Our press dealers keep asking for a loader that small and mid-size stamping shops can put between two open-front presses. Today a man lifts each blank out of one die and lays it in the next. I want a floor-standing three-axis press loader to do that: it travels sideways, lifts and swings. Plan on 300 a year. Blanks are flat, oiled, steel or aluminium, up to 4 kg. We'll quote 500 mm of travel at 1.25 m/s, 300 mm of lift at 1 m/s, 270 degrees of swing at 225 degrees/s, and 1,220 mm from the swing axis to the middle of the tool.

The die faces stand about 1,750 mm above the floor. Blanks must land within 0.5 mm on their locators, eight a minute. The feet get a patch of floor 800 mm wide and 600 mm deep; from 300 mm up it may overhang. Keep it under 250 kg, because these shops only have a small hoist. They have 220 V single phase at 16 A, air at 5 bar and a concrete floor that we can drill. There's oil mist all day. It works behind the line's fence, but if power or air fails, neither the machine nor the blank may come down at once. The control cabinet is a separate job.

The machine without its cabinet should cost us no more than 6,000 euros to build, so don't spend on tooling that 300 a year can't carry. We're an ordinary machine builder, with fabrication, machining, painting and assembly in house. Outside we have foundries, forges, profile and plastics suppliers, platers, heat treaters and the usual dealers in drives, pneumatics and electrics.

## Design

**A long arm and a half-millimetre target**

The blank weighs little, but it hangs 1,220 mm from the swing axis. Half a millimetre there is 1.4 arc minutes. At 225 degrees/s (3.93 rad/s) a 4 kg blank pulls outward with 4 × 1.22 × 3.93² = 75 N. I put the swinging inertia at about 10 kg m², 6 of it the blank, so the arm brings 77 J to an end stop if the drive fails.

First, where does the arm turn? It could ride on a carrier that climbs a fixed column. That column would stand in the arm's plane. With a 120 mm wide column and a 90 mm wide arm plate, the pivot would have to lie 60 + 45 × √2 = 124 mm ahead of the column to swing 135 degrees each way. If the whole column rises and carries the arm on top, 50 mm is enough. The price is that the lift moves everything: I estimate 33 kg of column and drives, 6 kg of arm and 4 kg of blank.

So a carriage runs along a beam, the column rises on the carriage, and the arm swings above it. With the beam's middle at 1,315 mm, the cup lips work from 1,692 to 1,992 mm. That puts them 58 mm below the die face at the bottom and 242 mm above it at the top.

**Three drives at 3,000 rpm**

For the traverse I compare a toothed belt with a ball screw. A 30-tooth 5 mm pulley moves 150 mm a turn, so at 3,000 rpm it would need a 6:1 reducer to come down to 1.25 m/s. A screw of 25 mm lead gives that speed directly. A 750 W servo gives 2.4 × 2π / 0.025 × 0.85 = 513 N. The motor lies inside the beam and drives the screw underneath through a 1:1 belt, which keeps the machine short. The screw is a rolled one, for the price; its nut must be a high-speed type. Even with a 20 mm core it may turn at 151,000,000 × 20 / 964² = 3,250 rpm before whirling limits it.

The lift has a 20 mm lead screw and a 1 kW servo: 3.2 × 2π / 0.02 × 0.85 = 854 N, against a weight of 43 × 9.81 = 422 N. The screw stands in the column's open channel. Its nut stays on the carriage, and two angular contact bearings under the foot carry the column. The weight asks 422 × 0.02 / 2π = 1.3 N m of the screw. A 4 N m spring brake sits on the screw itself, so it holds the column even with a broken belt. The motor has its own brake too.

For the swing, a planetary gearbox with 3 arc minutes of play would lose 1.1 mm at the tool. I take a size 32 strain wave set, 80:1, which gives 225 degrees/s. It is rated at 118 N m and peaks at 304; the motor could give 2.4 × 80 = 192 N m continuously, so the drive is limited to the gear. A crossed roller bearing carries the arm's tilt.

**Guides, arm and stand**

The traverse runs on two size 30 rails 170 mm apart. The overhanging masses tilt the carriage with roughly 170 N m, or 170 / 0.17 / 2 = 500 N a block. The blocks are rated at 38.7 kN; at a lever of 1,450 mm I want their stiffness, not their strength. The lift has size 20 rails.

The arm is a 60 × 80 × 3 mm aluminium tube. The blank bends it by 39 × 988³ / (3 × 69,000 × 736,000) = 0.25 mm, and the tool plate gives a little more, the same every time.

A cast pedestal would be stiff, but heavy for a small hoist. Two 50 × 100 × 4 mm steel tubes on foot plates, with a welded head plate and cross member, do the job. The worst blow is a runaway carriage on its buffer, up to 10 kN. That pulls the anchors with about 10 × 1,315 / 470 / 4 = 7 kN each on average, so each foot gets four M16. The worst anchor's pull, and its hold in the shop's concrete, must still be worked out. At the drive's peak of 1,530 N, the 830 mm of leg above the cross member sways by 1,530 × 830³ / (24 × 210,000 × 474,000) = 0.4 mm. The carriage must settle before it lays a blank.

**Keeping hold of an oily blank**

Magnets won't lift aluminium, and jaws need room at the blank's edge. Four 60 mm treaded suction cups hold 4 × 207 = 828 N. Even if the lift's full peak of 2,550 N acted on 43 kg alone, the blank would pull only 237 N. Sideways, with friction of 0.5 on oil, the cups grip (828 − 39) × 0.5 = 394 N. At rated swing torque the blank asks 95 N. At peak torque and full speed it would ask 166 N, and the traverse at its peak, with about 61 kg to move, could add 4 × 1,530 / 61 = 100 N. The lift at its peak would leave only (828 − 237) × 0.5 = 295 N of grip, 1.1 times those 266 N, where vacuum handling asks for 2 on oily, swinging loads. So the controller has to hold all three drives to their rated values while the arm is loaded. Then the blank asks at most 95 + 4 × 510 / 61 = 128 N sideways, and the cups grip (828 − 4 × 850 / 43) × 0.5 = 374 N, 2.9 times the need. Cups of 40 mm would grip only (368 − 79) × 0.5 = 144 N, 1.1 times. The price is that the four cups need a blank of at least 130 × 130 mm; whether smaller ones occur is a question for the buyer.

The valve makes vacuum at rest and is energised only to let go. A non-return valve in the ejector keeps the vacuum when the air fails.

**Ends of travel**

Limit switches trip 3 mm past the worked stroke of each slide. The traverse then has 80 mm before its buffer, the lift 37 mm. That is too short for a full-speed stop at rated force, so after a limit trip the controller must allow the peak, even with the arm loaded. The swing's buffers stand 5 degrees past each end, on a wedge in the rear sector where the arm never goes. If its drive fails, the traverse's buffers must take a full-speed hit: 80 J each in 20 mm. In a power cut such a hit would tear the blank off with 4 × 10,000 / 61 = 656 N, so the traverse motor has a 2.4 N m brake. The carriage runs 88 mm in the 70 ms before it closes, and stops 80 / (2.4 × 2π / 0.025) = 133 mm further on. Slowed with the rated 510 N, a loaded carriage starts to brake 80 / 510 = 157 mm before the end of its stroke, and the buffer lies 83 mm past that end, so the 221 mm fit into 240 on paper. The 19 mm left are 15 ms at full speed, and the brake supply's hold-up isn't counted: its relay must open as the mains fails. A motor as long as the swing's would stand where the cables drop behind it, with one plug out of the hand hole's reach, so this one is a short type: 150 mm with its brake.

**Making 300 a year**

Stand and beam are sawn tube and bar with laser-cut plate, welded, with no patterns to pay for. The beam's rail seats are milled after welding from one zero, and the screw's pads are then faced from those seats. Most of the load-bearing blocks and plates are milled from aluminium plate. The column is extruded: 300 of them are 230 m of profile a year, enough for our own extrusion die, which saves milling out a channel and two cavities. Covers and boxes are laser-cut, and some are bent. Shafts, hubs and round bearing housings are turned. Steel is powder coated, blackened or zinc plated against rust.

Dowels locate the main joints. In most pairs that stand far apart, one enters a slot, so the pieces fit without hand work. The output hub and arm plate are reamed together, because four dowels must share the peak torque: 304 / (4 × 0.023) = 3.3 kN each, 117 MPa.

Servos, rails, screws, gear set, bearings, brake, chains, sensors and pneumatics are bought. The screws' angular contact bearings and the crossed roller bearing are sealed, and nuts, blocks and reducer have grease nipples.

**Cables, assembly and service**

Seven lines run from a junction box on the beam, through the beam and left leg, into the traverse chain. Six go on through the lift chain. One signal cable and the air tube reach the arm in a 26 mm conduit, which loops behind the column in the sector that the swing stop keeps free.

The stand is anchored first, then the beam with its rails is hung on two dowels. The screw, motor and carriage follow. The column is built on a bench and bolted on whole, then the arm, tool and cables. Each ball nut is bolted last, when it has found its screw's line. The traverse belt is changed from the beam's end. For the lift belt the column rests on its buffer, and the thrust housing is unbolted and lowered with its bearings still preloaded.

**Check against the brief**

- Payload 4 kg: met with the accelerations capped; the cups grip 374 N where the blank asks 128 N.
- Reach, strokes and speeds: met, 1,220 mm; 500 mm at 1.25 m/s, 300 mm at 1 m/s, 270 degrees at 225 degrees/s.
- Die height 1,750 mm: met, lips from 1,692 to 1,992 mm.
- Eight a minute: two half turns at 1.1 s and four lift moves at 0.4 s make 3.8 s of the 7.5; gripping and settling to be tested.
- Within 0.5 mm: to be tested; the stand's sway is the main risk, and its twist, which the long arm enlarges, must be worked out first.
- Floor patch: met, 670 × 480 mm over the feet.
- Under 250 kg: estimated at 185 to 205 kg, to be weighed.
- Supply: at 5 bar the ejector makes 85 kPa, where the grip counts on 80; the pressure left after tube and valve is to be measured. The motors' rated 2.5 kW is 11.4 A at 220 V before the drives' losses and power factor, so the 16 A limit is to be tested in the working cycle.
- Power or air failure: the brakes hold the column, 4 N m against 1.3; whether they stop the loaded carriage before its buffer, whether a moving blank stays on the cups when they close, and how long the vacuum lasts on an oily one, are to be tested.
- Oil mist: sealed bearings and wipers, but the traverse motor's slotted cover lets some mist into the beam, and two open grommets let it on into the junction box; to be tested. The grommets must be sealed round their cables, which isn't in the model yet. Oil could rob the lift screw's brake of most of its torque, so a rubber ring closes its gap and a plug its bore, under the sealed bearings. The ring covers only 4 mm of the coil's 30 mm case, which sheds its 20 W to the open air.
- 6,000 euros: not costed; parts and hours must be priced before release. The welded tube, rolled screws and lack of casting patterns serve it.

Trade-offs I accept: complete but loose, the machine would tip forward at about 6 degrees by my estimate, so it is anchored before the column goes on and slung when moved. Two lugs welded on the beam take the slings, 28 mm ahead of its middle and so near the centre of mass with the arm to the front; one alone would bear the machine's 2 kN at 11 MPa above its hole. The slings stay taut until the anchors hold. The hub and arm plate are replaced as a pair.

design.py (build123d, millimetres) builds the pieces and their assembly, and ends with product, the parts list, where each made piece names the folder of its shop programs. Its other words: bodies: what moves as one, the first standing still; joins: how the copies of a body hold; joints: a tree, each at 0 in the pose drawn; stops: copies that meet at the end of a range; loops: pins that close a linkage; couples: gears, screws, belts and cables; cables: drawn only; order: each copy with the way it comes from, and how far; show: about six seconds of the product at work; stands: false if it is held, hung or bolted down; mounted: what a wall, door or bench holds; yearly: how many are made in a year; spec: the ratings, loads, sizes and flows of such a product; drives: what moves each axis; tools: tool points with their payload; unit: two parts of one bought reducer or screw; tolerances: datums, sizes and fits that matter, by piece. Part 1 of 5:

FILE: design.py
"""Three-axis stamping press loader: a carriage on a beam, a rising column and a swinging arm with suction cups."""
import math

from build123d import *


# ------------------------------------------------------------------ patterns


def row(pitch, count):
    return [(k - (count - 1) / 2) * pitch for k in range(count)]


def grid(u, v, about=(0, 0)):
    return [(about[0] + a, about[1] + b) for a in (-u, u) for b in (-v, v)]


def ring(pcd, count, start=0, about=(0, 0)):
    turns = [math.radians(start + 360 * k / count) for k in range(count)]
    return [(about[0] + pcd / 2 * math.cos(a), about[1] + pcd / 2 * math.sin(a)) for a in turns]


def fan(pcd, angle):
    """Four spots on a circle, the angle above and below its first axis."""
    return grid(pcd / 2 * math.cos(math.radians(angle)), pcd / 2 * math.sin(math.radians(angle)))


def moved(spots, u=0, v=0):
    return [(a + u, b + v) for a, b in spots]


def both(half):
    return -half, half


# ------------------------------------------------------------------ threads, holes and sheet
PITCH = {3: 0.5, 4: 0.7, 5: 0.8, 6: 1, 8: 1.25, 16: 2}
CLEARANCE = {3: 3.4, 4: 4.5, 5: 5.5, 6: 6.6, 8: 9, 16: 18}
COUNTERBORE = {5: (9.5, 6), 6: (11, 7), 8: (14, 9)}  # diameter, depth
COUNTERSINK = {4: 9, 6: 13.5}  # ISO 10642
LEAD_IN = 0.5  # chamfer at every seat, pilot and dowel hole
EDGE_BREAK = 0.3  # on the cut edges of plates that are too large for the tumbler
SLIP = 0.04  # play of a pilot, taken off the shaft
K5, N7 = 0.01, 0.025  # a journal over its bearing's bore, a housing under its bearing
PLUG_PRESS = 0.08  # a plug's ribs are 0.5 oversize, and are drawn as they lie bent in the tube
CAP_GAP = 0.2  # under a bearing cap, so that its spigot and not its flange takes the screws' pull
NUT_FLOAT = 0.5  # a ball nut finds its screw's line before it is bolted
RIVET_NUTS = {4: (6, 8.5, 4.5), 5: (7, 10, 5.5), 6: (9, 13, 6.5)}  # thread: body, length as set, thread at the far end
RIVET_NUT_RIM = 0.4  # the small head sinks flush
DOWEL, STOUT_DOWEL, DOWEL_DEPTH = 6, 8, 9  # the stout ones take the blow of an end stop
DOWEL_FLOAT = 3  # where two dowels stand far apart, one of them enters a slot that is so much longer than wide
DOWEL_SLIP = 0.02  # where they stand close, the piece that slips over them is reamed so much over size
SHEET, STOUT = 2, 3  # covers and box; shelf and sensor holders
BEND, STOUT_BEND = 2 * SHEET, 2 * STOUT  # outside radius: the inside is one thickness
KEYS = {11: (4, 2.5), 14: (5, 3), 15: (5, 3), 17: (5, 3), 19: (6, 3.5)}  # DIN 6885: shaft, key width, keyway depth

# ------------------------------------------------------------------ axes
TRAVERSE_STROKE, LIFT_STROKE, SWING_STROKE, SWING_FRONT = 500, 300, 270, -90  # what the controller works
TRAVERSE_OVERRUN, LIFT_OVERRUN, SWING_OVERRUN = 83, 40, 5  # from there to the buffer
LIMIT_PAST = 3  # where a limit switch trips; from full speed, with 10 ms of delay, the traverse then stops in 60 and the lift in 30
CARRIAGE_X = 90
TRAVERSE_RANGE = [end - CARRIAGE_X for end in both(TRAVERSE_STROKE / 2 + TRAVERSE_OVERRUN)]
LIFT_RANGE = list(both(LIFT_STROKE / 2 + LIFT_OVERRUN))
SWING_RANGE = [SWING_FRONT + end for end in both(SWING_STROKE / 2 + SWING_OVERRUN)]
BEAM_Z = 1315
REACH = 1220  # to the middle of the cups; their slots reach 1,300
PAYLOAD = 4

# ------------------------------------------------------------------ bought units
SERVO, SERVO_FLANGE, SERVO_PILOT, SERVO_PILOT_H = 80, 8, 70, 3  # 80 frame servo face
SERVO_SHAFT, SERVO_SHAFT_L, SERVO_KEY_AT = 19, 35, 20.5
SERVO_SCREWS = ring(90, 4, 45)
SERVO_CAP, SERVO_NOTCH = 30, 14
PLUG_H, PLUG_W, PLUG_L, PLUG_Y = 14, 16, 24, 18  # power plug at +y, encoder plug at -y
SERVOS = {"Traverse": (150, 95), "Lift": (245, 170), "Swing": (215, 45)}  # length, flange to power plug

RAIL_30 = dict(length=1070, w=28, h=26, waist=20.5, pitch=80, holes=14, hole=9, head=14, sink=12, top=45, gap=6,
               block_w=60, block_l=97.4, steel_l=70, along=20, across=20, thread=8, deep=10, nipple=35.5)
RAIL_20 = dict(length=660, w=20, h=17.5, waist=14.6, pitch=60, holes=11, hole=6, head=9.5, sink=8.5, top=30, gap=4.6,
               block_w=44, block_l=77.5, steel_l=50.5, along=18, across=16, thread=5, deep=6, nipple=23.5)
NUT_25 = dict(screw=25, lead=25, d=47, length=57, flange=74, t=12, flats=56, spots=fan(60, 30), hole=6.6, nipple=30)
NUT_20 = dict(screw=20, lead=20, d=39, length=47, flange=62, t=10, flats=46, spots=fan(50, 30), hole=5.5, nipple=23.5)
B6004, B7004 = (20, 42, 12, 27), (20, 42, 12, 27)  # bore, outside, width, inner ring's shoulder
B6002, B7202, B6902 = (15, 32, 9, 20.4), (15, 35, 11, 22.5), (15, 28, 7, 19.2)
KM4, KM2 = (20, 32, 6, 26), (15, 25, 5, 21)  # DIN 981: thread, outside, width, face
CIRCLIPS = {11: (10.5, 1, 1.8, 3.3), 15: (14.3, 1, 2.2, 3.6), 20: (19, 1.2, 2.6, 4)}  # DIN 471: groove, thickness, width, lug
GROOVE_PLAY = 0.1
NIPPLE, NIPPLE_L, NIPPLE_TAP = 6, 5.5, 7.5  # DIN 71412 A grease nipple: thread, its length, its hole's depth
SEAL_D, SEAL_W = 26, 7  # DIN 3760 shaft seal
# Unbraked from full speed, traverse and swing bring 77 J to a buffer, and the lift 50 J with its fall.
STOP_BUFFER, LIFT_BUFFER = (40, 50), (30, 40)  # diameter, length
BUFFER_SQUEEZE, BUFFER_STUD, BUFFER_TAP = 20, 16, 18  # nothing else meets within this squeeze

TEETH, BELT_PITCH, BELT_W = 30, 5, 15  # HTD 5M; both belts run 1 : 1
PULLEY_L, PULLEY_HUB, PULLEY_HUB_L, PULLEY_FLANGE, PULLEY_FLANGE_T = 28, 38, 8, 51, 1.5
PULLEY_KEY_L, SET_SCREW_L = 25, 6
PULLEY_AT = SERVO_SHAFT_L - PULLEY_L  # motor face to the pulley's hub
BELT_AT = PULLEY_AT + (PULLEY_L + PULLEY_HUB_L) / 2  # motor face to the belt's middle
TRAVERSE_CENTRES, LIFT_CENTRES = 125, 87.5
TENSION = 8  # length of the slots that tighten a belt

SPLINE_D, SPLINE_W, SPLINE_PITCH_D, RATIO = 110, 14, 81.28, 80  # strain wave set 32
SPLINE_SCREWS = ring(100, 12, 15)
CUP_L, CUP_BOSS, CUP_BOSS_T, CUP_BORE, WAVE_HUB, WAVE_HUB_H, WAVE_BORE = 23.8, 52, 6.8, 26, 31.4, 6.2, 14
CUP_SCREWS = ring(40, 8)
ROLLER_BORE, ROLLER_D, ROLLER_W, ROLLER_TRACK, ROLLER_SINK = 55, 120, 15, 85, 5.4  # crossed roller bearing
ROLLER_INNER, ROLLER_OUTER = ring(65, 8), ring(105, 8, 22.5)
COUPLING_L, COUPLING_D, COUPLING_HUB, COUPLING_HUB_L, COUPLING_SET = 45, 58, 40, 14, 10.5
BRAKE_D, BRAKE_L, BRAKE_FLANGE, BRAKE_DISC, BRAKE_HUB, BRAKE_HUB_L, BRAKE_BORE = 87, 42.3, 6, 6, 24, 18, 11
BRAKE_SCREWS, BRAKE_GAP = ring(72, 3, 90), 0.2  # drawn released
BRAKE_SHOULDER, BRAKE_END = 13, 4  # the hub sits between this shoulder and a circlip
BRAKE_RING, BRAKE_RING_AT = (BRAKE_D, BRAKE_D + 4, 14), 2  # rubber, over the gap in which the disc turns; it keeps oil mist out
BRAKE_PLUG, BRAKE_PLUG_AT = (BRAKE_HUB + 1, 32, 2, 6), BRAKE_L - 0.8  # bore, head, its height, depth; it sits in the coil's recess

PROX, PROX_L, PROX_SCREWS = 17, 28, [(-22, -5.25), (-22, 5.25)]  # square proximity switch, from its face
DOG_W, DOG_H, DOG_GAP, DOG_SCREWS = 16, 5, 1.5, both(12)  # the steel strips that the switches see, at up to 5 mm
TRAVERSE_DOG_L, LIFT_DOG_L = 110, 64  # longer than overrun and squeeze, so that a limit stays made to the very end
FLAT_W, FLAT_L, FLAT_T, FLAT_SINK, FLAT_SCREWS = 18, 30, 10, 3, [(-5.5, 8), (5.5, 8)]  # flat proximity switch
FLAT_Y, FLAT_EYE = -26, -8  # in front of the screw, where a driver reaches it; its sensing spot
HUB_BOX_L, HUB_BOX_W, HUB_BOX_H, HUB_BOX_SCREWS = 65, 30, 20, (-26.5, 26.5)  # sensor distributor
UNIT_SINK = 6  # counterbores of distributor, valve and ejector
GROMMET_FLANGES = {12: (16, 2), 20: (25, 2), 40: (48, 2.2)}  # hole: diameter, thickness
CONDUIT, CLIP_W, CLIP_FOOT = 26, 14, 4
G18, G18_PITCH, ELBOW_H, ELBOW_REACH = 9.73, 0.907, 15, 23.5  # G1/8

# ------------------------------------------------------------------ stand
FOOT_W, FOOT_L, FOOT_T, FOOT_Y = 200, 480, 20, 150
ANCHORS, ANCHOR_H = grid(80, 216), 55
LEG_X, LEG_W, LEG_D, LEG_WALL, LEG_R, LEG_L = 235, 50, 100, 4, 6, 1380
CROSS, CROSS_WALL, CROSS_R, CROSS_Z = 60, 3, 5, 310
CROSS_L = 2 * LEG_X - LEG_W
VENT = 4.5
WAY_W, WAY_H, WAY_R = 32, 44, 6  # cable way through beam, head plate and left leg
WAY_LOW_Z = 430
TRIM_T, TRIM_LIP = 1, 2  # rubber edging in the cable ways
HEAD_PLATE_W, HEAD_PLATE_T, HEAD_PLATE_LOW = 570, 15, -145
HEAD_PLATE_WINDOW = (300, 90, 20)
BEAM_BOLTS = grid(60, 70) + grid(180, 70)
BEAM_DOWELS, BEAM_DOWEL = [(-180, 0), (180, 0)], 8  # the beam has a hole for the first and a slot for the second
SHELF_Z, SHELF_X, SHELF_D, SHELF_FLANGE, SHELF_LIP = 406, (-262, 312), 104, 45, 16
SHELF_SCREW_X, SHELF_SCREW_DOWN = (-11, 11), 26
GUARD_X, GUARD_L, GUARD_D, GUARD_H, GUARD_FOOT = -218.5, 83, 92, 44, 28  # the cables turn into the chain under it
GUARD_SCREWS = [(-28, 15), (28, 15)]

# ------------------------------------------------------------------ beam
BEAM_L, BEAM_H, BEAM_D, BEAM_WALL, BEAM_R = 1080, 200, 100, 8, 12
RAIL_Z = 85  # each rail from the beam's middle
PAD_T, PAD_W, SHOULDER = 14, 35, 2  # the rail seats lie on y = 0
BEAM_Y = PAD_T + BEAM_D / 2
LUG_T, LUG_W, LUG_H, LUG_SCREWS = 12, 60, 20, (-20, 20)
LUG_Z = BEAM_H / 2 - BEAM_WALL - LUG_H / 2
SLING_LUG, SLING_LUG_HOLE = (50, 10, 38), (18, 20)  # length, thickness, height; the shackle's hole and its height
SLING_LUG_X, SLING_LUG_Y = 182.5, -28  # from the beam's middle, near the machine's centre of mass; the top bar's bolts pass on either side
END_COVER_T = 5
END_SCREWS = [(PAD_T / 2 - BEAM_Y, z) for z in (-RAIL_Z, RAIL_Z)] + [(y, LUG_Z) for y in LUG_SCREWS]
BAR_L, BAR_D, BAR_H, BAR_PITCH = 560, 30, 24, 73
BAR_BOLTS = [(x, BAR_H / 2) for x in row(BAR_PITCH, 7)]
BAR_SCREWS = [(x, -20) for x in row(BAR_PITCH, 8)]
STOP_L, STOP_D, STOP_H, STOP_SCREWS = 50, 56, 96, [(0, -36), (0, 36)]  # the carriage plate passes in front of it
STOP_DOWELS = [(0, -18), (0, 18)]
STOP_PAD_T, STOP_PAD_W, STOP_PAD_H, STOP_PAD_R = 6, 48, 92, 4
SCREW_DOWN = 45  # traverse screw under the beam
SCREW_PAD_T, SCREW_PAD_LAND = 8, 6  # welded under the beam, and faced in line with the rail seats
SUPPORT_X, SUPPORT_L, SUPPORT_W, SUPPORT_H = 478, 52, 84, 72
SUPPORT_TOP = SCREW_DOWN - SCREW_PAD_T
SUPPORT_LOW = SUPPORT_TOP - SUPPORT_H
SUPPORT_BOLTS, SUPPORT_DOWELS = grid(13, 33, (21, 0)), [(21, -33), (21, 33)]  # the pad has a hole for the first dowel and a slot for the second
SUPPORT_SHOULDER, SUPPORT_HOLE = 6, 36
FLOAT_AT, FLOAT_L, POCKET_W = 2, 15, 54  # floating bearing and pulley pocket
CAP_D, CAP_T, CAP_HOLE, CAP_SCREWS = 66, 6, 35, ring(56, 4, 45)
CAP_X, CAP_L = SUPPORT_X + SUPPORT_L + CAP_GAP, SUPPORT_L + CAP_GAP - SUPPORT_SHOULDER - 2 * B7004[2]
SUPPORT_COVER_LIP = 13  # it closes the end of the belt slot
SUPPORT_COVER_SCREWS = grid(34.5, 25, (0, SUPPORT_TOP - SUPPORT_H / 2))
MOTOR_X = 489  # the traverse motor lies in the beam
MOTOR_Z = TRAVERSE_CENTRES - SCREW_DOWN - BEAM_H / 2
MOTOR_PLATE_T, MOTOR_PLATE_H, MOTOR_PLATE_FRONT, MOTOR_PLATE_BOLTS = 16, 120, 41, (-50, 50)
HAND_HOLE, HAND_HOLE_AT = (115, 126, 12), (387.5, 13)  # in the beam's back, to plug the motor in and to let its heat out
HAND_COVER, HAND_COVER_SCREWS = (151, 142, 6), grid(66.5, 57.5)
LOUVRE_L, LOUVRE_W, LOUVRES = 48, 6, [(x, z) for x in both(27) for z in row(12, 9)]
BELT_SLOT_X, BELT_SLOT_R = MOTOR_X + BELT_AT - 14, 6  # open to the beam's end, where the belt comes out
SENSOR_GROMMET, SENSOR_GROMMET_Y, SENSOR_GROMMET_SINK = (12, 8, 3), 27, 18  # behind each traverse switch
TRAVERSE_PULLEY_BORE = 17

BOX_L, BOX_D, BOX_H, BOX_AT = 245, 88, 73, (407.5, 2)
BOX_FLANGE, LID_SCREWS = 26, [(-20, 14), (4, 14)]
BOX_SEAM = 0.4  # where two walls meet; seams and bend reliefs get a bead of sealant, which is left off
BOX_SCREWS = grid(109.5, 25.5, (0, -7.5))
GROMMETS, GROMMET, GROMMET_WAY = [(-85, -12), (-30, -12)], (40, 32, SHEET), 50
SOCKET, SOCKET_HOLE, SOCKET_BACK = 20, 20.2, 10  # WS20 panel sockets
POWER_SOCKETS = [(x, 54) for x in (-100, -69, -38)]  # lift, swing, traverse
ENCODER_SOCKETS = [(x, 25) for x, _ in POWER_SOCKETS]
SIGNAL_SOCKET, AIR_INLET, AIR_HOLE = (-7, 25), (-7, 54), 16.2
EARTH_SCREWS, LID_STUD = [(-60, 26), (-25, 26)], (100, -25)  # for the supply's earth and for the lid's strap
EARTH_LUG_T, EARTH_LUG_L, EARTH_LUG_D = 0.8, 17.8, 4.9
BOARD_L, BOARD_W, BOARD_T, BOARD_AT, BOARD_UP = 90, 70, 1.6, (55, 0), 8
BOARD_SCREWS, BOARD_HOLE, STANDOFF = grid(41, 31), 3.2, 4.2
BOARD_PLUGS = {"J1": (8, 28), "J2": (24, -28), "J3": (4, -28), "J4": (-28, 8), "J5": (-28, -10), "J6": (-28, -28)}  # cabinet, arm, carriage, traverse switches

# ------------------------------------------------------------------ carriage
CARRIAGE_W, CARRIAGE_T, CARRIAGE_LOW, CARRIAGE_TOP = 216, 20, -175, 125
STOP_X = TRAVERSE_STROKE / 2 + TRAVERSE_OVERRUN + CARRIAGE_W / 2 + STOP_PAD_T + STOP_L / 2
BLOCKS = grid(58, RAIL_Z)
BLOCK_SCREWS = [spot for block in BLOCKS for spot in grid(RAIL_30["along"], RAIL_30["across"], block)]
NUT_Z = -BEAM_H / 2 - SCREW_DOWN
BRACKET_W, BRACKET_H, BRACKET_TAIL = 44, 56, 36
TRAVERSE_SENSORS = [(x, FLAT_Y) for x in row((TRAVERSE_STROKE + TRAVERSE_DOG_L) / 2 + LIMIT_PAST, 3)]  # limit, home, limit
TRAVERSE_DOG_SCREWS = [(x, FLAT_Y + FLAT_EYE) for x in DOG_SCREWS]
BUFFER_BLOCK_L, BUFFER_BLOCK_D = CARRIAGE_W - 2 * STOP_BUFFER[1], 53  # behind the carriage plate, between the rails
BUFFER_BLOCK_BOLTS, BUFFER_BLOCK_DOWELS = [(x, 0) for x in both(42)], [(x, 0) for x in both(20)]
STOP_BUFFER_Y = RAIL_30["top"] + PAD_T - STOP_D / 2  # behind the carriage plate, in line with the stop blocks
BRACKET_BOLTS, BRACKET_DOWELS = grid(12, 17), [(-12, 0), (12, 0)]
SADDLE_T, SADDLE_H = 15, 250
SADDLE_BOLTS = [(x, z) for x in (-96, 96) for z in row(85, 3)]
SADDLE_DOWELS, SADDLE_DOWEL = [(x, -42) for x in both(96)], 8  # the saddle has a slot for the first and a hole for the second
LIFT_RAIL_X = 44
LIFT_BLOCKS = grid(LIFT_RAIL_X, 80)
LIFT_BLOCK_SCREWS = [spot for block in LIFT_BLOCKS for spot in grid(RAIL_20["across"], RAIL_20["along"], block)]
LIFT_BRACKET_W, LIFT_BRACKET_H, LIFT_BRACKET_NOSE = 62, 40, 25.5
LIFT_BRACKET_BOLTS, LIFT_BRACKET_DOWELS = grid(22, 12), [(-22, 0), (22, 0)]
LIFT_BUFFER_Y, BUFFER_SEAT_Y, BUFFER_SEAT_H = 42.5, 27, 15  # the upper buffer stands level with the nut's screw heads
BUFFER_SEATS = {1: LIFT_BRACKET_H / 2 + BUFFER_SEAT_H, -1: -LIFT_BRACKET_H / 2}
SADDLE_HUB_BOX = (85, 92.5)
SENSOR_RAIL_W, SENSOR_RAIL_D, SENSOR_RAIL_LOW, SENSOR_RAIL_TOP = 45, 92, -334, 60
SENSOR_RAIL_SCREWS = (-110, 40)
POST_X, POST_W, POST_D, POST_LOW, POST_TOP = -86.5, 25, 20, 735, 1188
POST_SCREWS = (1150, 1178)
HANGER_L, HANGER_H, HANGER_SCREWS = 183, 30, (7.5, 22.5)
CHAIN_PLATE_T, CHAIN_PLATE_H = 5, 60

# ------------------------------------------------------------------ column; its origin lies on the lift screw
COLUMN_Z, COLUMN_L, COLUMN_W = 964, 766, 120
COLUMN_BACK, COLUMN_FRONT = 32.5, -37.5
CHANNEL_W, COLUMN_WEB, COLUMN_R = 66, 8, 2
CAVITY_W, CAVITY_D, CAVITY_X, CAVITY_Y = 13, 24, 46.5, -7.5
COLUMN_BOLTS, COLUMN_DOWELS = grid(CAVITY_X, 25, (0, -2.5)), [(-CAVITY_X, 11.5), (CAVITY_X, 11.5)]
LIFT_MIDDLE = BEAM_Z - COLUMN_Z  # where the nut stands at half stroke
LIFT_RAIL_SCREWS = [(x, LIFT_MIDDLE + z) for x in (-LIFT_RAIL_X, LIFT_RAIL_X) for z in row(RAIL_20["pitch"], RAIL_20["holes"])]
COLUMN_CLIPS, COLUMN_CLIP_RISE = [(-2.5, z) for z in (156, 663, 718)], 27
LIFT_DOG = (-3, 214)
LIFT_LIMIT = (LIFT_STROKE + LIFT_DOG_L) / 2 + LIMIT_PAST
LIFT_SENSOR_X = (COLUMN_W - CARRIAGE_W) / 2 + DOG_H + DOG_GAP  # their faces, from the saddle's side
LIFT_SENSORS = [LIFT_DOG[1] - LIFT_MIDDLE + z for z in (-LIFT_LIMIT, -60, LIFT_LIMIT)]  # limit, home, limit
LIFT_STOP_W, LIFT_STOP_L, LIFT_STOP_T, LIFT_STOP_H, LIFT_STOP_HEEL, LIFT_STOP_HOLE = 40, 90, 35, 65, 16, 25
LIFT_STOP_SCREWS, LIFT_STOP_DOWEL = [(-12, 10), (12, 10)], (0, 26)
LIFT_STOP_Z = {way: LIFT_MIDDLE + z + way * (LIFT_BUFFER[1] + LIFT_RANGE[1]) for way, z in BUFFER_SEATS.items()}
JACK_SCREWS, JACK_SCREW_L = [(-18, 14), (18, 14)], 20  # they push the lift motor forward to tighten its belt

BASE_H, BASE_BACK, BASE_FRONT, BASE_NOSE_W, BASE_R = 40, 44.5, -139, 100, 6  # the column's foot and belt housing
BELT_ROOM_H, BELT_ROOM_W, MOTOR_ROOM_W, MOTOR_ROOM_L, HUB_ROOM = 26, 56, 80, 84, 42
NUT_STRIP_W, NUT_STRIP_L, NUT_STRIP_T = 10, 74, 8  # the lift motor's screws are worked from above alone
BASE_COVER_SCREWS = grid(45, 38, (0, -LIFT_CENTRES))
THRUST_FLANGE, THRUST_FLANGE_T, THRUST_D, THRUST_L = 88, 10, 64, 52
THRUST_PILOT, THRUST_PILOT_H, THRUST_SHOULDER, THRUST_HOLE, THRUST_SCREWS = 62, 3, 12, 28, fan(76, 20)
THRUST_CAP_T, THRUST_CAP_HOLE, THRUST_CAP_SCREWS = 10, 28, ring(50, 4, 45)
THRUST_CAP_L = THRUST_L + CAP_GAP - THRUST_SHOULDER - 2 * B7202[2]
THRUST_Z = -BASE_H - THRUST_SHOULDER  # top of the bearing pair
BRAKE_Z = -BASE_H - THRUST_L - CAP_GAP - THRUST_CAP_T
BRAKE_HUB_Z = BRAKE_Z - BRAKE_FLANGE  # the hub's top
BRAKE_KEY_Z, BRAKE_KEY_L = BRAKE_HUB_Z - BRAKE_HUB_L / 2, 16
BRAKE_CLIP_Z = BRAKE_HUB_Z - BRAKE_HUB_L - CIRCLIPS[BRAKE_BORE][1]
SPACER_D, SPACER_L = 21, -SERVO_SHAFT_L - THRUST_Z
CHAIN_BAR_X, CHAIN_BAR, CHAIN_BAR_Z, CHAIN_BAR_SCREWS = (-196, 22), 15, -23, (-20, 10)

HEAD_H, HEAD_STEP, HEAD_FRONT = 38, 18, -137.5
HEAD_RELIEF, HEAD_RELIEF_H, HEAD_FLOAT = 24, 15, 1  # the screw's end slides in the head's bearing
WALL_X, WALL_T, WALL_L, WALL_H, WALL_BOLTS = 53, 14, 96, 52, (-35, 35)
PANE_T, PANE_H = 2, 50  # clear panes keep fingers from the coupling
PANE_SCREWS = [(x, -WALL_H / 2) for x in both(WALL_X)]
LANTERN_BOLTS = [(x, y) for x in (-WALL_X, WALL_X) for y in WALL_BOLTS]
LANTERN_DOWELS = [(-WALL_X, 0), (WALL_X, 0)]
COUPLING_AT = 14.5  # above the swing motor's face
TIES, TIE_W, TIE_T = (1084, 1579, 1650), 7.6, 1.8

# ------------------------------------------------------------------ swing reducer; heights from its plate's underside
PLATE, PLATE_T, PLATE_R = 130, 25, 6
TAIL_W, TAIL_END, TAIL_R = 80, 215, 10.5  # the plate runs on to the rear, and carries the swing stop
SPLINE_Z = 23
SPLINE_RING, HOUSING_RING, RETAINER_RING = (85, 2, 89.4, 1.5), (88, 1.5, 91.2, 1.15), (30, 1.5, 33.2, 1.15)  # O-ring's bore and cord, its seat and depth
BEARING_RING = (93, 1.5, 96.2, 1.15)  # this one lies on the roller bearing's outer ring, outside its seal
HUB_RELIEF, LIP_T, LIP_HOLE = 44, 2, 24
RETAINER_D, RETAINER_T, RETAINER_LIP, RETAINER_SCREWS = 54, 10, 2.5, ring(44, 4, 45)
DRAIN, DRAIN_RING = [(0, -36)], (6.2, 10, 1)  # old grease leaves here while new is pumped in
INPUT_LOW, INPUT_COLLAR, INPUT_KEY_L, INPUT_KEYS = -32, 19, 16, (-22, 27)
WAVE_Z, WAVE_TOP = SPLINE_Z - WAVE_HUB_H, SPLINE_Z + SPLINE_W - 0.3
INPUT_TOP = WAVE_TOP - 0.4
CUP_Z = SPLINE_Z + SPLINE_W + CUP_L  # the flexspline's output face
HOUSING_D, HOUSING_Z, HOUSING_BORE, HOUSING_RIM, ROLLER_Z, SWING_DOG_Z = 126, 25.5, 86, 3, 62, 48
CAM_H, CAM_ARC, CAM_SCREWS = 14, 65, both(25)  # the home switch is made from 0 to beyond the stop, so it tells which way home lies
FILL_BEARING, FILL_Z = 100, 55  # the grease nipple looks to the rear, past the swing stop
HUB_FLANGE, HUB_FLANGE_T, HUB_PILOT, HUB_PILOT_H, HUB_SPIGOT_H = 78, 4, 30, 3, 5  # the flange stays inside the roller bearing's seal
HUB_TOP = ROLLER_Z + ROLLER_W + HUB_FLANGE_T
HUB_DOWELS, HUB_DOWEL_DEPTH = ring(46, 4, 22.5), 7  # they take the peak torque without the screws' friction, at 120 MPa
CLAMP_D, CLAMP_BORE, CLAMP_T = 56, 24, 3
SWING_STOP_R, SWING_STOP_NOSE, SWING_STOP_TOP = 150, 158, 112  # its buffers meet the arm plate's edges this far out
SWING_STOP_BOLTS = [(x, 174) for x in both(9)] + [(x, 205) for x in both(28)]
SWING_STOP_DOWELS = [(x, 193) for x in both(12)]

# ------------------------------------------------------------------ arm; x from the swing axis, z from the tube's underside
ARM_X, ARM_W, ARM_H, ARM_WALL, ARM_R = (-60, 1126), 60, 80, 3, 4
ARM_PLATE_X, ARM_PLATE_W, ARM_PLATE_T, ARM_PLATE_R = (-63, 232), 90, 12, 10
ARM_BOLTS = grid(55, 16, (131, 0))
ARM_DOWELS = [(55, 0), (215, 0)]  # the tube has a hole for the first and a slot for the second
TAIL_BOLTS, ACCESS_HOLE = [(-44, -16), (-44, 16)], 14
NUT_BAR_X, INSERT_W, INSERT_T = (-52, 200), 50, 12
ARM_CLIPS, ARM_CLIP_RISE = [(-41, 0), (-3, 0)], 40
ARM_HUB_BOX = 192
VALVE_X, VALVE_L, VALVE_W, VALVE_H, VALVE_SCREWS, VALVE_OUTLET = 435, 80, 22, 38, (-33, 5), 25
VALVE_PORT, COIL_L, COIL_H, COIL_LEAD, PILOT_L = (-14, 14), 30, 73, 64, 15
BLOW_PORT, BLOW_INLET = (VALVE_OUTLET, VALVE_PORT[1]), 8  # the valve's second outlet, on its back, and its port on the ejector
EJECTOR_X, EJECTOR_L, EJECTOR_W, EJECTOR_H, EJECTOR_SCREWS, EJECTOR_PORT = 565, 50, 24, 28, (-10, 10), 19
VACUUM_Y = both(3.5)  # the two vacuum tubes lie side by side
ARM_GROMMET, ARM_GROMMET_X = (20, 15, ARM_WALL), 610
SWING_SENSOR_X = HOUSING_D / 2 + DOG_H + DOG_GAP
SWING_BRACKET_X, SWING_BRACKET_FOOT, SWING_BRACKET_SCREWS = (86, 124), 30, [(98, 28), (115, 28)]
TOOL_X, TOOL_PLATE_X, TOOL_PLATE_W, TOOL_PLATE_T = 1092, (-42, 232), 94, 6
TOOL_SCREWS, TOOL_DOWELS, TOOL_DOWEL, TOOL_HOLE = grid(20, 20), [(0, -19), (0, 19)], 5, 25  # tool face
TOOL_GROMMET = (*ARM_GROMMET[:2], TOOL_PLATE_T)
TIP_PLATE = 52
TOOL_SLOT, TOOL_WINDOW = (56, 216), (130, 34, 8)
CUPS = grid(35, 35, (REACH, 0))
SUCKER_D, SUCKER_H, SUCKER_HEX, SUCKER_ROOF = 60, 13, 5, -14.7
TREAD, TREAD_PCD, TREADS = (10, 2.5, 2), 32, 12  # cleats that cut through a blank's oil film
HOLDER_Z, HOLDER_D, HOLDER_H, HOLDER_STUD, HOLDER_PORT, HOLDER_REACH = -53, 16, 20, 45, 13, 13

# ------------------------------------------------------------------ where the units stand
BEAM_AT = Vector(0, BEAM_Y, BEAM_Z)
HEAD_PLATE_AT = BEAM_AT + (0, BEAM_D / 2, 0)
LEG_FRONT = HEAD_PLATE_AT.Y + HEAD_PLATE_T
LEG_Y = LEG_FRONT + LEG_D / 2
CROSS_Y = LEG_FRONT + LEG_R + CROSS / 2  # its ends lie wholly on the legs' flats, for a fillet weld all round
SHELF_AT = Vector(0, LEG_FRONT, SHELF_Z)
BAR_AT = HEAD_PLATE_AT + (0, 0, BEAM_H / 2)
BOX_ORIGIN = BEAM_AT + (*BOX_AT, BEAM_H / 2)
BOARD_ORIGIN = BOX_ORIGIN + (*BOARD_AT, BOARD_UP)
SCREW_AT = BEAM_AT + (0, 0, NUT_Z)
MOTOR_AT = BEAM_AT + (MOTOR_X, 0, MOTOR_Z)
CARRIAGE_AT = Vector(CARRIAGE_X, -RAIL_30["top"], BEAM_Z)
BRACKET_AT = SCREW_AT + (CARRIAGE_X, 0, 0)
BRACKET_REACH = BEAM_Y + RAIL_30["top"]
SADDLE_AT = CARRIAGE_AT - (0, CARRIAGE_T, 0)
LIFT_BRACKET_REACH = RAIL_20["top"] + COLUMN_BACK
LIFT_BRACKET_AT = SADDLE_AT - (0, SADDLE_T + LIFT_BRACKET_REACH, 0)
SENSOR_RAIL_AT = SADDLE_AT + (CARRIAGE_W / 2, 0, 0)
POST_AT = Vector(CARRIAGE_X + POST_X, SADDLE_AT.Y, POST_LOW)
COLUMN_AT = Vector(CARRIAGE_X, LIFT_BRACKET_AT.Y, COLUMN_Z)
LIFT_MOTOR_AT = COLUMN_AT - (0, LIFT_CENTRES, 0)
HEAD_AT = COLUMN_AT + (0, 0, COLUMN_L)
SWING_MOTOR_AT = HEAD_AT + (0, -LIFT_CENTRES, HEAD_STEP)
REDUCER_AT = HEAD_AT + (0, -LIFT_CENTRES, HEAD_H + WALL_H)
ARM_AT = REDUCER_AT + (0, 0, HUB_TOP + ARM_PLATE_T)
TOOL_AT = ARM_AT + (TOOL_X, 0, 0)
SWING_SENSOR_Z = SWING_DOG_Z - HUB_TOP  # from the arm plate's underside

# ------------------------------------------------------------------ drag chains
# The lift chain's divider keeps the motor cables from the rest; each cable has 10% of side play, and the air tube 20%.
TRAVERSE_CHAIN = dict(name="traverse chain", pitch=45, h=44, w=84, plate=3, dividers=[], rungs=[(0, 11), (22.5, 33.5)], links=22, bend=10, straight=8,
                      free=(10, 13), gap=POST_LOW - SHELF_Z, ends=("frame", "carriage"))
LIFT_CHAIN = dict(name="lift chain", pitch=32, h=30, w=66, plate=2.5, dividers=[6.6], rungs=[(0, 23)], links=20, bend=8, straight=4,
                  free=(6, 10), gap=POST_AT.Y - POST_D - CHAIN_PLATE_T - COLUMN_AT.Y - BASE_FRONT, ends=("carriage", "column"))
TRAVERSE_CHAIN_Y, LIFT_CHAIN_X, LIFT_CHAIN_Z = 76, -43, 797
TRAVERSE_CHAIN_X = POST_AT.X - 3.5 * TRAVERSE_CHAIN["pitch"]  # the last link lies under the hanger
CHAIN_SCREWS = (-18, 18)
LINK_TURN = 30  # what one link can turn on the next; the lugs that stop a link at straight and carry the free run are left off, so the hinges also turn backward

# ------------------------------------------------------------------ holes that two pieces share
GUARD_AT = Vector(GUARD_X, TRAVERSE_CHAIN_Y - TRAVERSE_CHAIN["w"] / 2, SHELF_Z)
SHELF_SCREWS = [(leg + x, -SHELF_SCREW_DOWN) for leg in both(LEG_X) for x in SHELF_SCREW_X]
SHELF_CHAIN_SCREWS = [(TRAVERSE_CHAIN_X + TRAVERSE_CHAIN["pitch"] / 2, TRAVERSE_CHAIN_Y + y) for y in CHAIN_SCREWS]
HANGER_CHAIN_SCREWS = [(0, TRAVERSE_CHAIN_Y - POST_AT.Y + y) for y in CHAIN_SCREWS]
PLATE_CHAIN_SCREWS = [(LIFT_CHAIN_X - POST_AT.X + x, LIFT_CHAIN_Z - LIFT_CHAIN["pitch"] / 2 - POST_LOW) for x in CHAIN_SCREWS]
BAR_CHAIN_SCREWS = [(LIFT_CHAIN_X - CARRIAGE_X + x, 0) for x in CHAIN_SCREWS]
BEAM_STOP_SCREWS = [spot for x in both(STOP_X) for spot in moved(STOP_SCREWS, x)]
BEAM_STOP_DOWELS = [spot for x in both(STOP_X) for spot in moved(STOP_DOWELS, x)]
BEAM_COVER_SCREWS = moved(HAND_COVER_SCREWS, *HAND_HOLE_AT)
BEAM_MOTOR_BOLTS = [(MOTOR_X + MOTOR_PLATE_T / 2, MOTOR_Z + z) for z in MOTOR_PLATE_BOLTS]
BEAM_SUPPORT_BOLTS = [(way * (SUPPORT_X + x), y) for way in both(1) for x, y in SUPPORT_BOLTS]
BEAM_SUPPORT_DOWELS = [(way * (SUPPORT_X + x), y) for way in both(1) for x, y in SUPPORT_DOWELS]
SOCKETS = POWER_SOCKETS + ENCODER_SOCKETS + [SIGNAL_SOCKET]
SENSOR_GROMMETS = [(x, SENSOR_GROMMET_Y) for x, _ in TRAVERSE_SENSORS]
TRAVERSE_SENSOR_SCREWS = [spot for sensor in TRAVERSE_SENSORS for spot in moved(FLAT_SCREWS, *sensor)]
LIFT_SENSOR_SCREWS = [(LIFT_SENSOR_X - u, z + v) for z in LIFT_SENSORS for u, v in PROX_SCREWS]
SWING_SENSOR_SCREWS = [(SWING_SENSOR_X - u, SWING_SENSOR_Z + v) for u, v in PROX_SCREWS]
SADDLE_HUB_BOX_SCREWS = moved([(0, z) for z in HUB_BOX_SCREWS], *SADDLE_HUB_BOX)
COLUMN_STOP_SCREWS = [(x, face + way * z) for way, face in LIFT_STOP_Z.items() for x, z in LIFT_STOP_SCREWS]
COLUMN_STOP_DOWELS = [(LIFT_STOP_DOWEL[0], face + way * LIFT_STOP_DOWEL[1]) for way, face in LIFT_STOP_Z.items()]
LIFT_DOG_SCREWS = [(LIFT_DOG[0], LIFT_DOG[1] + z) for z in DOG_SCREWS]
ARM_HUB_BOX_SCREWS = [(ARM_HUB_BOX + x, 0) for x in HUB_BOX_SCREWS]
ARM_VALVE_SCREWS = [(VALVE_X + x, 0) for x in VALVE_SCREWS]
ARM_EJECTOR_SCREWS = [(EJECTOR_X + x, 0) for x in EJECTOR_SCREWS]
ARM_RIVET_NUTS = {4: ARM_HUB_BOX_SCREWS + ARM_VALVE_SCREWS + ARM_EJECTOR_SCREWS, 5: ARM_CLIPS}

# ================================================================== features
WAY = {"+X": (1, 0, 0), "-X": (-1, 0, 0), "+Y": (0, 1, 0), "-Y": (0, -1, 0), "+Z": (0, 0, 1), "-Z": (0, 0, -1)}
LOW, HIGH = (Align.CENTER, Align.CENTER, Align.MIN), (Align.CENTER, Align.CENTER, Align.MAX)
CUT = Mode.SUBTRACT


def frame(origin, z_way, x_way=None):
    """A place whose z (and x) point the named ways."""
    return Location(Plane(origin, x_dir=WAY[x_way or ("+Y" if z_way[1] == "X" else "+X")], z_dir=WAY[z_way]))


def on(side, level, spots=((0, 0),), origin=(0, 0, 0)):
    """Places on the face that looks toward side; a spot holds the other two coordinates, in the order x, y, z."""
    n = "XYZ".index(side[1])
    return [frame(Vector(origin) + Vector(*spot[:n], level, *spot[n:]), side) for spot in spots]


def radial(d, z, bearings):
    """Places on a cylinder about z, which look outward."""
    return [Rot(0, 0, bearing) * frame((d / 2, 0, z), "+X") for bearing in bearings]


def block(xs, ys, zs, mode=Mode.ADD):
    with Locations((min(xs), min(ys), min(zs))):
        Box(*(max(span) - min(span) for span in (xs, ys, zs)), align=Align.MIN, mode=mode)


def disc(d, low, high, mode=Mode.ADD):
    with Locations((0, 0, min(low, high))):
        Cylinder(d / 2, abs(high - low), align=LOW, mode=mode)


def drill(places, d, depth):
    with Locations(*places):
        Cylinder(d / 2, depth, align=HIGH, mode=CUT)


def clear(places, size, depth):
    drill(places, CLEARANCE[size], depth)


def tap(places, size, depth, blind=False):
    """A blind thread's core hole runs three pitches deeper."""
    drill(places, size, depth)
    if blind:
        drill(places, size - PITCH[size], depth + 3 * PITCH[size])


def counterbore(places, size, depth):
    clear(places, size, depth)
    drill(places, *COUNTERBORE[size])


def countersink(places, d, mouth):
    with Locations(*places):
        Cone(d / 2, mouth / 2, (mouth - d) / 2, align=HIGH, mode=CUT)


def seat(places, d, depth):
    """A reamed or bored hole, H7, with its lead-in."""
    drill(places, d, depth)
    countersink(places, d, d + 2 * LEAD_IN)


def rivet_hole(places, size, depth):
    body = RIVET_NUTS[size][0]
    drill(places, body, depth)
    countersink(places, body, body + 2 * RIVET_NUT_RIM)


def window(places, width, height, radius, depth):
    with BuildSketch(*[Plane(place) for place in places]) as opening:
        RectangleRounded(width, height, radius)
    extrude(opening.sketch, amount=-depth, mode=CUT)


def slot(places, length, width, depth, turn=0):
    with BuildSketch(*[Plane(place) for place in places]) as opening:
        SlotOverall(length, width, rotation=turn)
    extrude(opening.sketch, amount=-depth, mode=CUT)


def dowel_slot(places, d, depth):
    """It points along its place's x at the pair's other dowel: its flanks keep the piece from turning, and the dowels' distance is free."""
    width = d + SLIP
    slot(places, width + DOWEL_FLOAT, width, depth)
    with BuildSketch(*[Plane(place) for place in places]) as mouth:
        SlotOverall(width + DOWEL_FLOAT + 2 * LEAD_IN, width + 2 * LEAD_IN)
    extrude(mouth.sketch, amount=-LEAD_IN, taper=45, mode=CUT)


def shaft_keyway(d, z, length):
    """A keyway on the +x side of a shaft that runs along z."""
    slot(on("+X", d / 2, [(0, z)]), length, *KEYS[d], turn=90)


def hub_keyway(d, low, high):
    block((0, key_top(d) + 0.3), both(KEYS[d][0] / 2), (low, high), CUT)


def key_top(d):
    return d / 2 + KEYS[d][0] - KEYS[d][1]


def circlip_groove(d, low):
    groove, clip = CIRCLIPS[d][:2]
    disc(d + K5, low, low + clip + GROOVE_PLAY, CUT)
    disc(groove, low, low + clip + GROOVE_PLAY)


def tube(plane, width, height, wall, radius, length):
    with BuildSketch(plane) as section:
        RectangleRounded(width, height, radius)
        RectangleRounded(width - 2 * wall, height - 2 * wall, radius - wall, mode=CUT)
    extrude(section.sketch, amount=length)


def turned(*corners):
    """A body of revolution about z. A corner is (diameter, z), or (diameter, z, chamfer)."""
    with BuildSketch(Plane.XZ) as section:
        with BuildLine():
            Polyline(*[(c[0] / 2, c[1]) for c in corners], close=True)
        make_face()
        for d, z, size in [c for c in corners if len(c) == 3]:
            chamfer(section.vertices().sort_by_distance((d / 2, z, 0))[0], size)
    revolve(section.sketch, axis=Axis.Z)


def fold(edge, out, up, width, height, ears=0, sheet=SHEET):
    """A square bend with its wall. edge: the middle of the flat's edge, on the bend's outer face."""
    plane = Plane(edge, x_dir=WAY[out], z_dir=Vector(WAY[out]).cross(Vector(WAY[up])))
    with BuildSketch(plane) as bend:
        with Locations((0, 2 * sheet)):
            Circle(2 * sheet)
            Circle(sheet, mode=CUT)
        Rectangle(2 * sheet, 2 * sheet, align=Align.MIN, mode=Mode.INTERSECT)
    extrude(bend.sketch, amount=width / 2, both=True)
    with BuildSketch(plane) as wall:
        with Locations((sheet, 2 * sheet)):
            Rectangle(sheet, height - 2 * sheet, align=Align.MIN)
    extrude(wall.sketch, amount=width / 2 + ears, both=True)


def cut_edges(part, sheet):
    """The edges round the narrow faces that the laser leaves on a bent piece's outline."""
    rims = part.faces().filter_by(GeomType.PLANE).filter_by(lambda face: face.area < sheet * face.outer_wire().length / 2)
    return rims.edges()


# ================================================================== stand
def foot_plate_as_cut():
    with BuildPart() as plate:
        with BuildSketch():
            RectangleRounded(FOOT_W, FOOT_L, 4)
        extrude(amount=FOOT_T)
        clear(on("+Z", FOOT_T, ANCHORS), 16, FOOT_T)
    return plate.part


def make_foot_plate():
    with BuildPart() as plate:
        add(foot_plate_as_cut())
        chamfer(plate.edges().filter_by(Plane.XY), EDGE_BREAK)
    return plate.part


def make_leg():
    with BuildPart() as leg:
        tube(Plane.XY, LEG_W, LEG_D, LEG_WALL, LEG_R, LEG_L)
        rivet_hole(on("-Y", -LEG_D / 2, [(x, SHELF_Z - SHELF_SCREW_DOWN - FOOT_T) for x in SHELF_SCREW_X]), 6, LEG_WALL)
    return leg.part


def make_cable_leg():
    with BuildPart() as leg:
        add(make_leg())
        window(on("-Y", -LEG_D / 2, [(0, WAY_LOW_Z - FOOT_T), (0, BEAM_Z - FOOT_T)]), WAY_W, WAY_H, WAY_R, LEG_WALL)
    return leg.part


def make_cross_member():
    with BuildPart() as member:
        tube(Plane.YZ.offset(-CROSS_L / 2), CROSS, CROSS, CROSS_WALL, CROSS_R, CROSS_L)
        drill(on("-Z", -CROSS / 2), VENT, CROSS_WALL)
    return member.part


def make_head_plate():
    top = BEAM_H / 2 + BAR_H
    with BuildPart() as plate:
        block(both(HEAD_PLATE_W / 2), (0, HEAD_PLATE_T), (HEAD_PLATE_LOW, top))
        fillet(plate.edges().filter_by(Axis.Y), 4)
        window(on("-Y", 0), *HEAD_PLATE_WINDOW, HEAD_PLATE_T)
        window(on("-Y", 0, [(-LEG_X, 0)]), WAY_W + 3 * TRIM_LIP, WAY_H + 3 * TRIM_LIP, WAY_R + TRIM_LIP, HEAD_PLATE_T)
        clear(on("-Y", 0, BEAM_BOLTS), 8, HEAD_PLATE_T)
        seat(on("-Y", 0, BEAM_DOWELS), BEAM_DOWEL, HEAD_PLATE_T)
        tap(on("-Y", 0, moved(BAR_BOLTS, v=BEAM_H / 2)), 8, HEAD_PLATE_T)
    return plate.part


def shelf_as_cut():
    middle, length = sum(SHELF_X) / 2, SHELF_X[1] - SHELF_X[0]
    with BuildPart() as shelf:
        block(SHELF_X, (STOUT_BEND - SHELF_D, -STOUT_BEND), (-STOUT, 0))
        fold((middle, -STOUT_BEND, 0), "+Y", "-Z", length, SHELF_FLANGE, sheet=STOUT)
        fold((middle, STOUT_BEND - SHELF_D, 0), "-Y", "-Z", length, SHELF_LIP, sheet=STOUT)
        clear(on("+Y", 0, SHELF_SCREWS), 6, STOUT)
        clear(on("+Z", 0, moved(SHELF_CHAIN_SCREWS, v=-LEG_FRONT)), 5, STOUT)
        clear(on("+Z", 0, moved(GUARD_SCREWS, GUARD_AT.X, GUARD_AT.Y - LEG_FRONT)), 4, STOUT)
    return shelf.part


def make_shelf():
    with BuildPart() as shelf:
        add(shelf_as_cut())
        chamfer(cut_edges(shelf.part, STOUT), EDGE_BREAK)
    return shelf.part


def make_cable_guard():
    pitch, rung = TRAVERSE_CHAIN["pitch"] / 2, TRAVERSE_CHAIN["rungs"][0][1]
    with BuildPart() as guard:
        block(both(GUARD_L / 2), (BEND, GUARD_FOOT), (0, SHEET))
        fold((0, BEND, 0), "-Y", "+Z", GUARD_L, GUARD_H - BEND)
        fold((0, 0, GUARD_H - BEND), "+Z", "+Y", GUARD_L, GUARD_D)
        rivet_hole(on("-Z", 0, GUARD_SCREWS), 4, SHEET)
        window(on("+Z", GUARD_H, [(x, GUARD_D / 2 - BEND) for x in row(pitch, 3)]), pitch - rung, GUARD_D - 24, 2, SHEET)
    return guard.part

# ================================================================== beam and traverse drive
def make_beam_tube():
    front, back, top, floor = -BEAM_D / 2, BEAM_D / 2, BEAM_H / 2, -BEAM_H / 2
    with BuildPart() as beam:
        tube(Plane.YZ.offset(-BEAM_L / 2), BEAM_D, BEAM_H, BEAM_WALL, BEAM_R, BEAM_L)
        tap(on("-Y", front, BEAM_STOP_SCREWS), 8, BEAM_WALL)
        seat(on("-Y", front, BEAM_STOP_DOWELS), STOUT_DOWEL, BEAM_WALL)
        clear(on("+Y", back, BEAM_STOP_SCREWS), 6, BEAM_WALL)  # to clamp it for milling and hang it for coating
        tap(on("+Y", back, BEAM_BOLTS), 8, BEAM_WALL)
        seat(on("+Y", back, BEAM_DOWELS[:1]), BEAM_DOWEL, BEAM_WALL)
        dowel_slot(on("+Y", back, BEAM_DOWELS[1:]), BEAM_DOWEL, BEAM_WALL)
        window(on("+Y", back, [(-LEG_X, 0)]), WAY_W, WAY_H, WAY_R, BEAM_WALL)
        window(on("+Y", back, [HAND_HOLE_AT]), *HAND_HOLE, BEAM_WALL)
        tap(on("+Y", back, BEAM_COVER_SCREWS), 5, BEAM_WALL)
        slot(on("+Y", back, BEAM_MOTOR_BOLTS), CLEARANCE[8] + TENSION, CLEARANCE[8], BEAM_WALL, turn=90)
        tap(on("+Z", top, moved(BAR_SCREWS, v=back)), 6, BEAM_WALL)
        tap(on("+Z", top, moved(BOX_SCREWS + EARTH_SCREWS, *BOX_AT)), 5, BEAM_WALL)
        drill(on("+Z", top, moved(GROMMETS, *BOX_AT)), GROMMET_WAY, BEAM_WALL)
        tap(on("-Z", floor, BEAM_SUPPORT_BOLTS), 6, BEAM_WALL)
        clear(on("-Z", floor, BEAM_SUPPORT_DOWELS), DOWEL, BEAM_WALL)  # reamer and slot cutter of the screw pads run out in these
        window(on("-Z", floor, [(BEAM_L / 2, 0)]), BEAM_L - 2 * BELT_SLOT_X, POCKET_W, BELT_SLOT_R, BEAM_WALL)
        tap(on("-Z", floor, TRAVERSE_SENSOR_SCREWS), 3, BEAM_WALL)
        drill(on("-Z", floor, SENSOR_GROMMETS), SENSOR_GROMMET[0], BEAM_WALL)
        drill(on("-Z", floor, SENSOR_GROMMETS), SENSOR_GROMMET_SINK, BEAM_WALL - SENSOR_GROMMET[2])
    return beam.part


def make_rail_pad():
    """The rail's seat lies on y = 0; the shoulder is on the side of the beam's middle."""
    outer = BEAM_H / 2 - RAIL_Z
    with BuildPart() as pad:
        block(both(BEAM_L / 2), (-SHOULDER, PAD_T), (outer - PAD_W, outer))
        block(both(BEAM_L / 2), (-SHOULDER, 0), (-RAIL_30["w"] / 2, outer), CUT)
        tap(on("-Y", 0, [(x, 0) for x in row(RAIL_30["pitch"], RAIL_30["holes"])]), 8, PAD_T)
        tap(on("+X", BEAM_L / 2, [(PAD_T / 2, 0)]) + on("-X", -BEAM_L / 2, [(PAD_T / 2, 0)]), 5, 9, blind=True)
    return pad.part


def make_screw_pad():
    """It lies between a support and the beam; the belt passes through its fork."""
    with BuildPart() as pad:
        block((-SCREW_PAD_LAND, SUPPORT_L), both(SUPPORT_W / 2), (SUPPORT_TOP, SCREW_DOWN))
        window(on("-Z", SUPPORT_TOP, [(SUPPORT_L, 0)]), 2 * (SUPPORT_X + SUPPORT_L - BELT_SLOT_X), POCKET_W, BELT_SLOT_R, SCREW_PAD_T)
        clear(on("-Z", SUPPORT_TOP, SUPPORT_BOLTS), 6, SCREW_PAD_T)
        seat(on("-Z", SUPPORT_TOP, SUPPORT_DOWELS[:1]), DOWEL, SCREW_PAD_T)
        dowel_slot([frame((*SUPPORT_DOWELS[1], SUPPORT_TOP), "-Z", "+Y")], DOWEL, SCREW_PAD_T)
    return pad.part


def make_motor_cover():
    with BuildPart() as cover:
        with BuildSketch():
            RectangleRounded(*HAND_COVER)
        extrude(amount=SHEET)
        slot(on("+Z", SHEET, LOUVRES), LOUVRE_L, LOUVRE_W, SHEET)
        clear(on("+Z", SHEET, HAND_COVER_SCREWS), 5, SHEET)
    return cover.part


def make_end_lug():
    with BuildPart() as lug:
        Box(LUG_T, LUG_W, LUG_H)
        tap(on("+X", LUG_T / 2, [(y, 0) for y in LUG_SCREWS]), 5, LUG_T)
    return lug.part


def make_sling_lug():
    length, thickness, height = SLING_LUG
    hole, up = SLING_LUG_HOLE
    with BuildPart() as lug:
        block(both(length / 2), both(thickness / 2), (0, height))
        fillet(lug.edges().filter_by(Axis.Y).group_by(Axis.Z)[-1], 14)
        drill(on("+Y", thickness / 2, [(0, up)]), hole, thickness)
    return lug.part


def make_end_cover():
    with BuildPart() as cover:
        block((0, END_COVER_T), (-BEAM_Y - SHOULDER, BEAM_D / 2), both(BEAM_H / 2))
        fillet(cover.edges().filter_by(Axis.X).group_by(Axis.Y)[-1], BEAM_R)
        fillet(cover.edges().filter_by(Axis.X).group_by(Axis.Y)[0], 2)
        clear(on("+X", END_COVER_T, END_SCREWS), 5, END_COVER_T)
    return cover.part


def make_top_bar():
    with BuildPart() as bar:
        block(both(BAR_L / 2), (-BAR_D, 0), (0, BAR_H))
        counterbore(on("-Y", -BAR_D, BAR_BOLTS), 8, BAR_D)
        clear(on("+Z", BAR_H, BAR_SCREWS), 6, BAR_H)
    return bar.part


def make_stop_block():
    with BuildPart() as stop:
        block(both(STOP_L / 2), (-STOP_D, 0), both(STOP_H / 2))
        fillet(stop.edges().filter_by(Axis.Y), 2)
        counterbore(on("-Y", -STOP_D, STOP_SCREWS), 8, STOP_D)
        seat(on("+Y", 0, STOP_DOWELS), STOUT_DOWEL + DOWEL_SLIP, DOWEL_DEPTH)
    return stop.part


def make_stop_pad():
    with BuildPart() as pad:
        with BuildSketch():
            RectangleRounded(STOP_PAD_W, STOP_PAD_H, STOP_PAD_R)
        extrude(amount=STOP_PAD_T)
    return pad.part


def support_block():
    """Both supports of the traverse screw: the screw runs along x, the beam's pad lies on top."""
    block((0, SUPPORT_L), both(SUPPORT_W / 2), (SUPPORT_LOW, SUPPORT_TOP))
    counterbore(on("-Z", SUPPORT_LOW, SUPPORT_BOLTS), 6, SUPPORT_H)
    seat(on("+Z", SUPPORT_TOP, SUPPORT_DOWELS), DOWEL, 11)


def make_fixed_support():
    with BuildPart() as support:
        support_block()
        drill(on("+X", SUPPORT_L), SUPPORT_HOLE, SUPPORT_L)
        seat(on("+X", SUPPORT_L), B7004[1], SUPPORT_L - SUPPORT_SHOULDER)
        tap(on("+X", SUPPORT_L, CAP_SCREWS), 5, 12, blind=True)
    return support.part


def make_floating_support():
    with BuildPart() as support:
        support_block()
        seat(on("-X", 0), B6004[1], FLOAT_L)
        drill(on("+X", SUPPORT_L), POCKET_W, SUPPORT_L - FLOAT_L)
        block((FLOAT_L, SUPPORT_L), both(POCKET_W / 2), (0, SUPPORT_TOP), CUT)
        tap(on("+X", SUPPORT_L, SUPPORT_COVER_SCREWS), 4, 7, blind=True)
    return support.part


def make_screw_cap():
    """Its spigot presses the outer rings of the traverse screw's fixed bearings."""
    spigot = B7004[1] - SLIP
    with BuildPart() as cap:
        turned((0, CAP_T), (CAP_D, CAP_T, LEAD_IN), (CAP_D, 0), (spigot, 0), (spigot, -CAP_L, LEAD_IN), (CAP_HOLE, -CAP_L), (CAP_HOLE, 0), (0, 0))
        clear(on("+Z", CAP_T, CAP_SCREWS), 5, CAP_T)
    return cap.part


def make_support_cover():
    with BuildPart() as cover:
        block((0, SHEET), both(SUPPORT_W / 2), (SUPPORT_LOW, SCREW_DOWN - BEND))
        fillet(cover.edges().filter_by(Axis.X).group_by(Axis.Z)[0], 2)
        fold((0, 0, SCREW_DOWN - BEND), "+Z", "+X", SUPPORT_W, SUPPORT_COVER_LIP)
        clear(on("+X", SHEET, SUPPORT_COVER_SCREWS), 4, SHEET)
    return cover.part


def make_motor_plate():
    back = BEAM_D / 2 - BEAM_WALL
    with BuildPart() as plate:
        block((0, MOTOR_PLATE_T), (-MOTOR_PLATE_FRONT, back), both(MOTOR_PLATE_H / 2))
        seat(on("-X", 0), SERVO_PILOT, MOTOR_PLATE_T)
        tap(on("-X", 0, SERVO_SCREWS), 5, MOTOR_PLATE_T)
        tap(on("+Y", back, [(MOTOR_PLATE_T / 2, z) for z in MOTOR_PLATE_BOLTS]), 8, 18, blind=True)
    return plate.part


def make_box_base():
    half, front, back = BOX_L / 2 - SHEET - BEND, SHEET + 0.5 - BOX_D / 2, BOX_D / 2 - BEND
    with BuildPart() as base:
        block(both(half), (front, back), (0, SHEET))
        fold((0, back, 0), "+Y", "+Z", 2 * half, BOX_H - SHEET, ears=BEND - BOX_SEAM)
        fillet(base.edges().filter_by(Axis.Y).group_by(Axis.Z)[-1], SHEET)
        for way, side in ((1, "+X"), (-1, "-X")):
            fold((way * half, (front + back) / 2, 0), side, "+Z", back - front, BOX_FLANGE)
            rivet_hole(on(side, way * (half + BEND), LID_SCREWS), 4, SHEET)
        clear(on("-Z", 0, BOX_SCREWS + EARTH_SCREWS), 5, SHEET)
        drill(on("-Z", 0, GROMMETS), GROMMET[0], SHEET)
        drill(on("-Z", 0, moved(BOARD_SCREWS, *BOARD_AT)), STANDOFF, SHEET)
        drill(on("+Y", BOX_D / 2, SOCKETS), SOCKET_HOLE, SHEET)
        drill(on("+Y", BOX_D / 2, [AIR_INLET]), AIR_HOLE, SHEET)
    return base.part
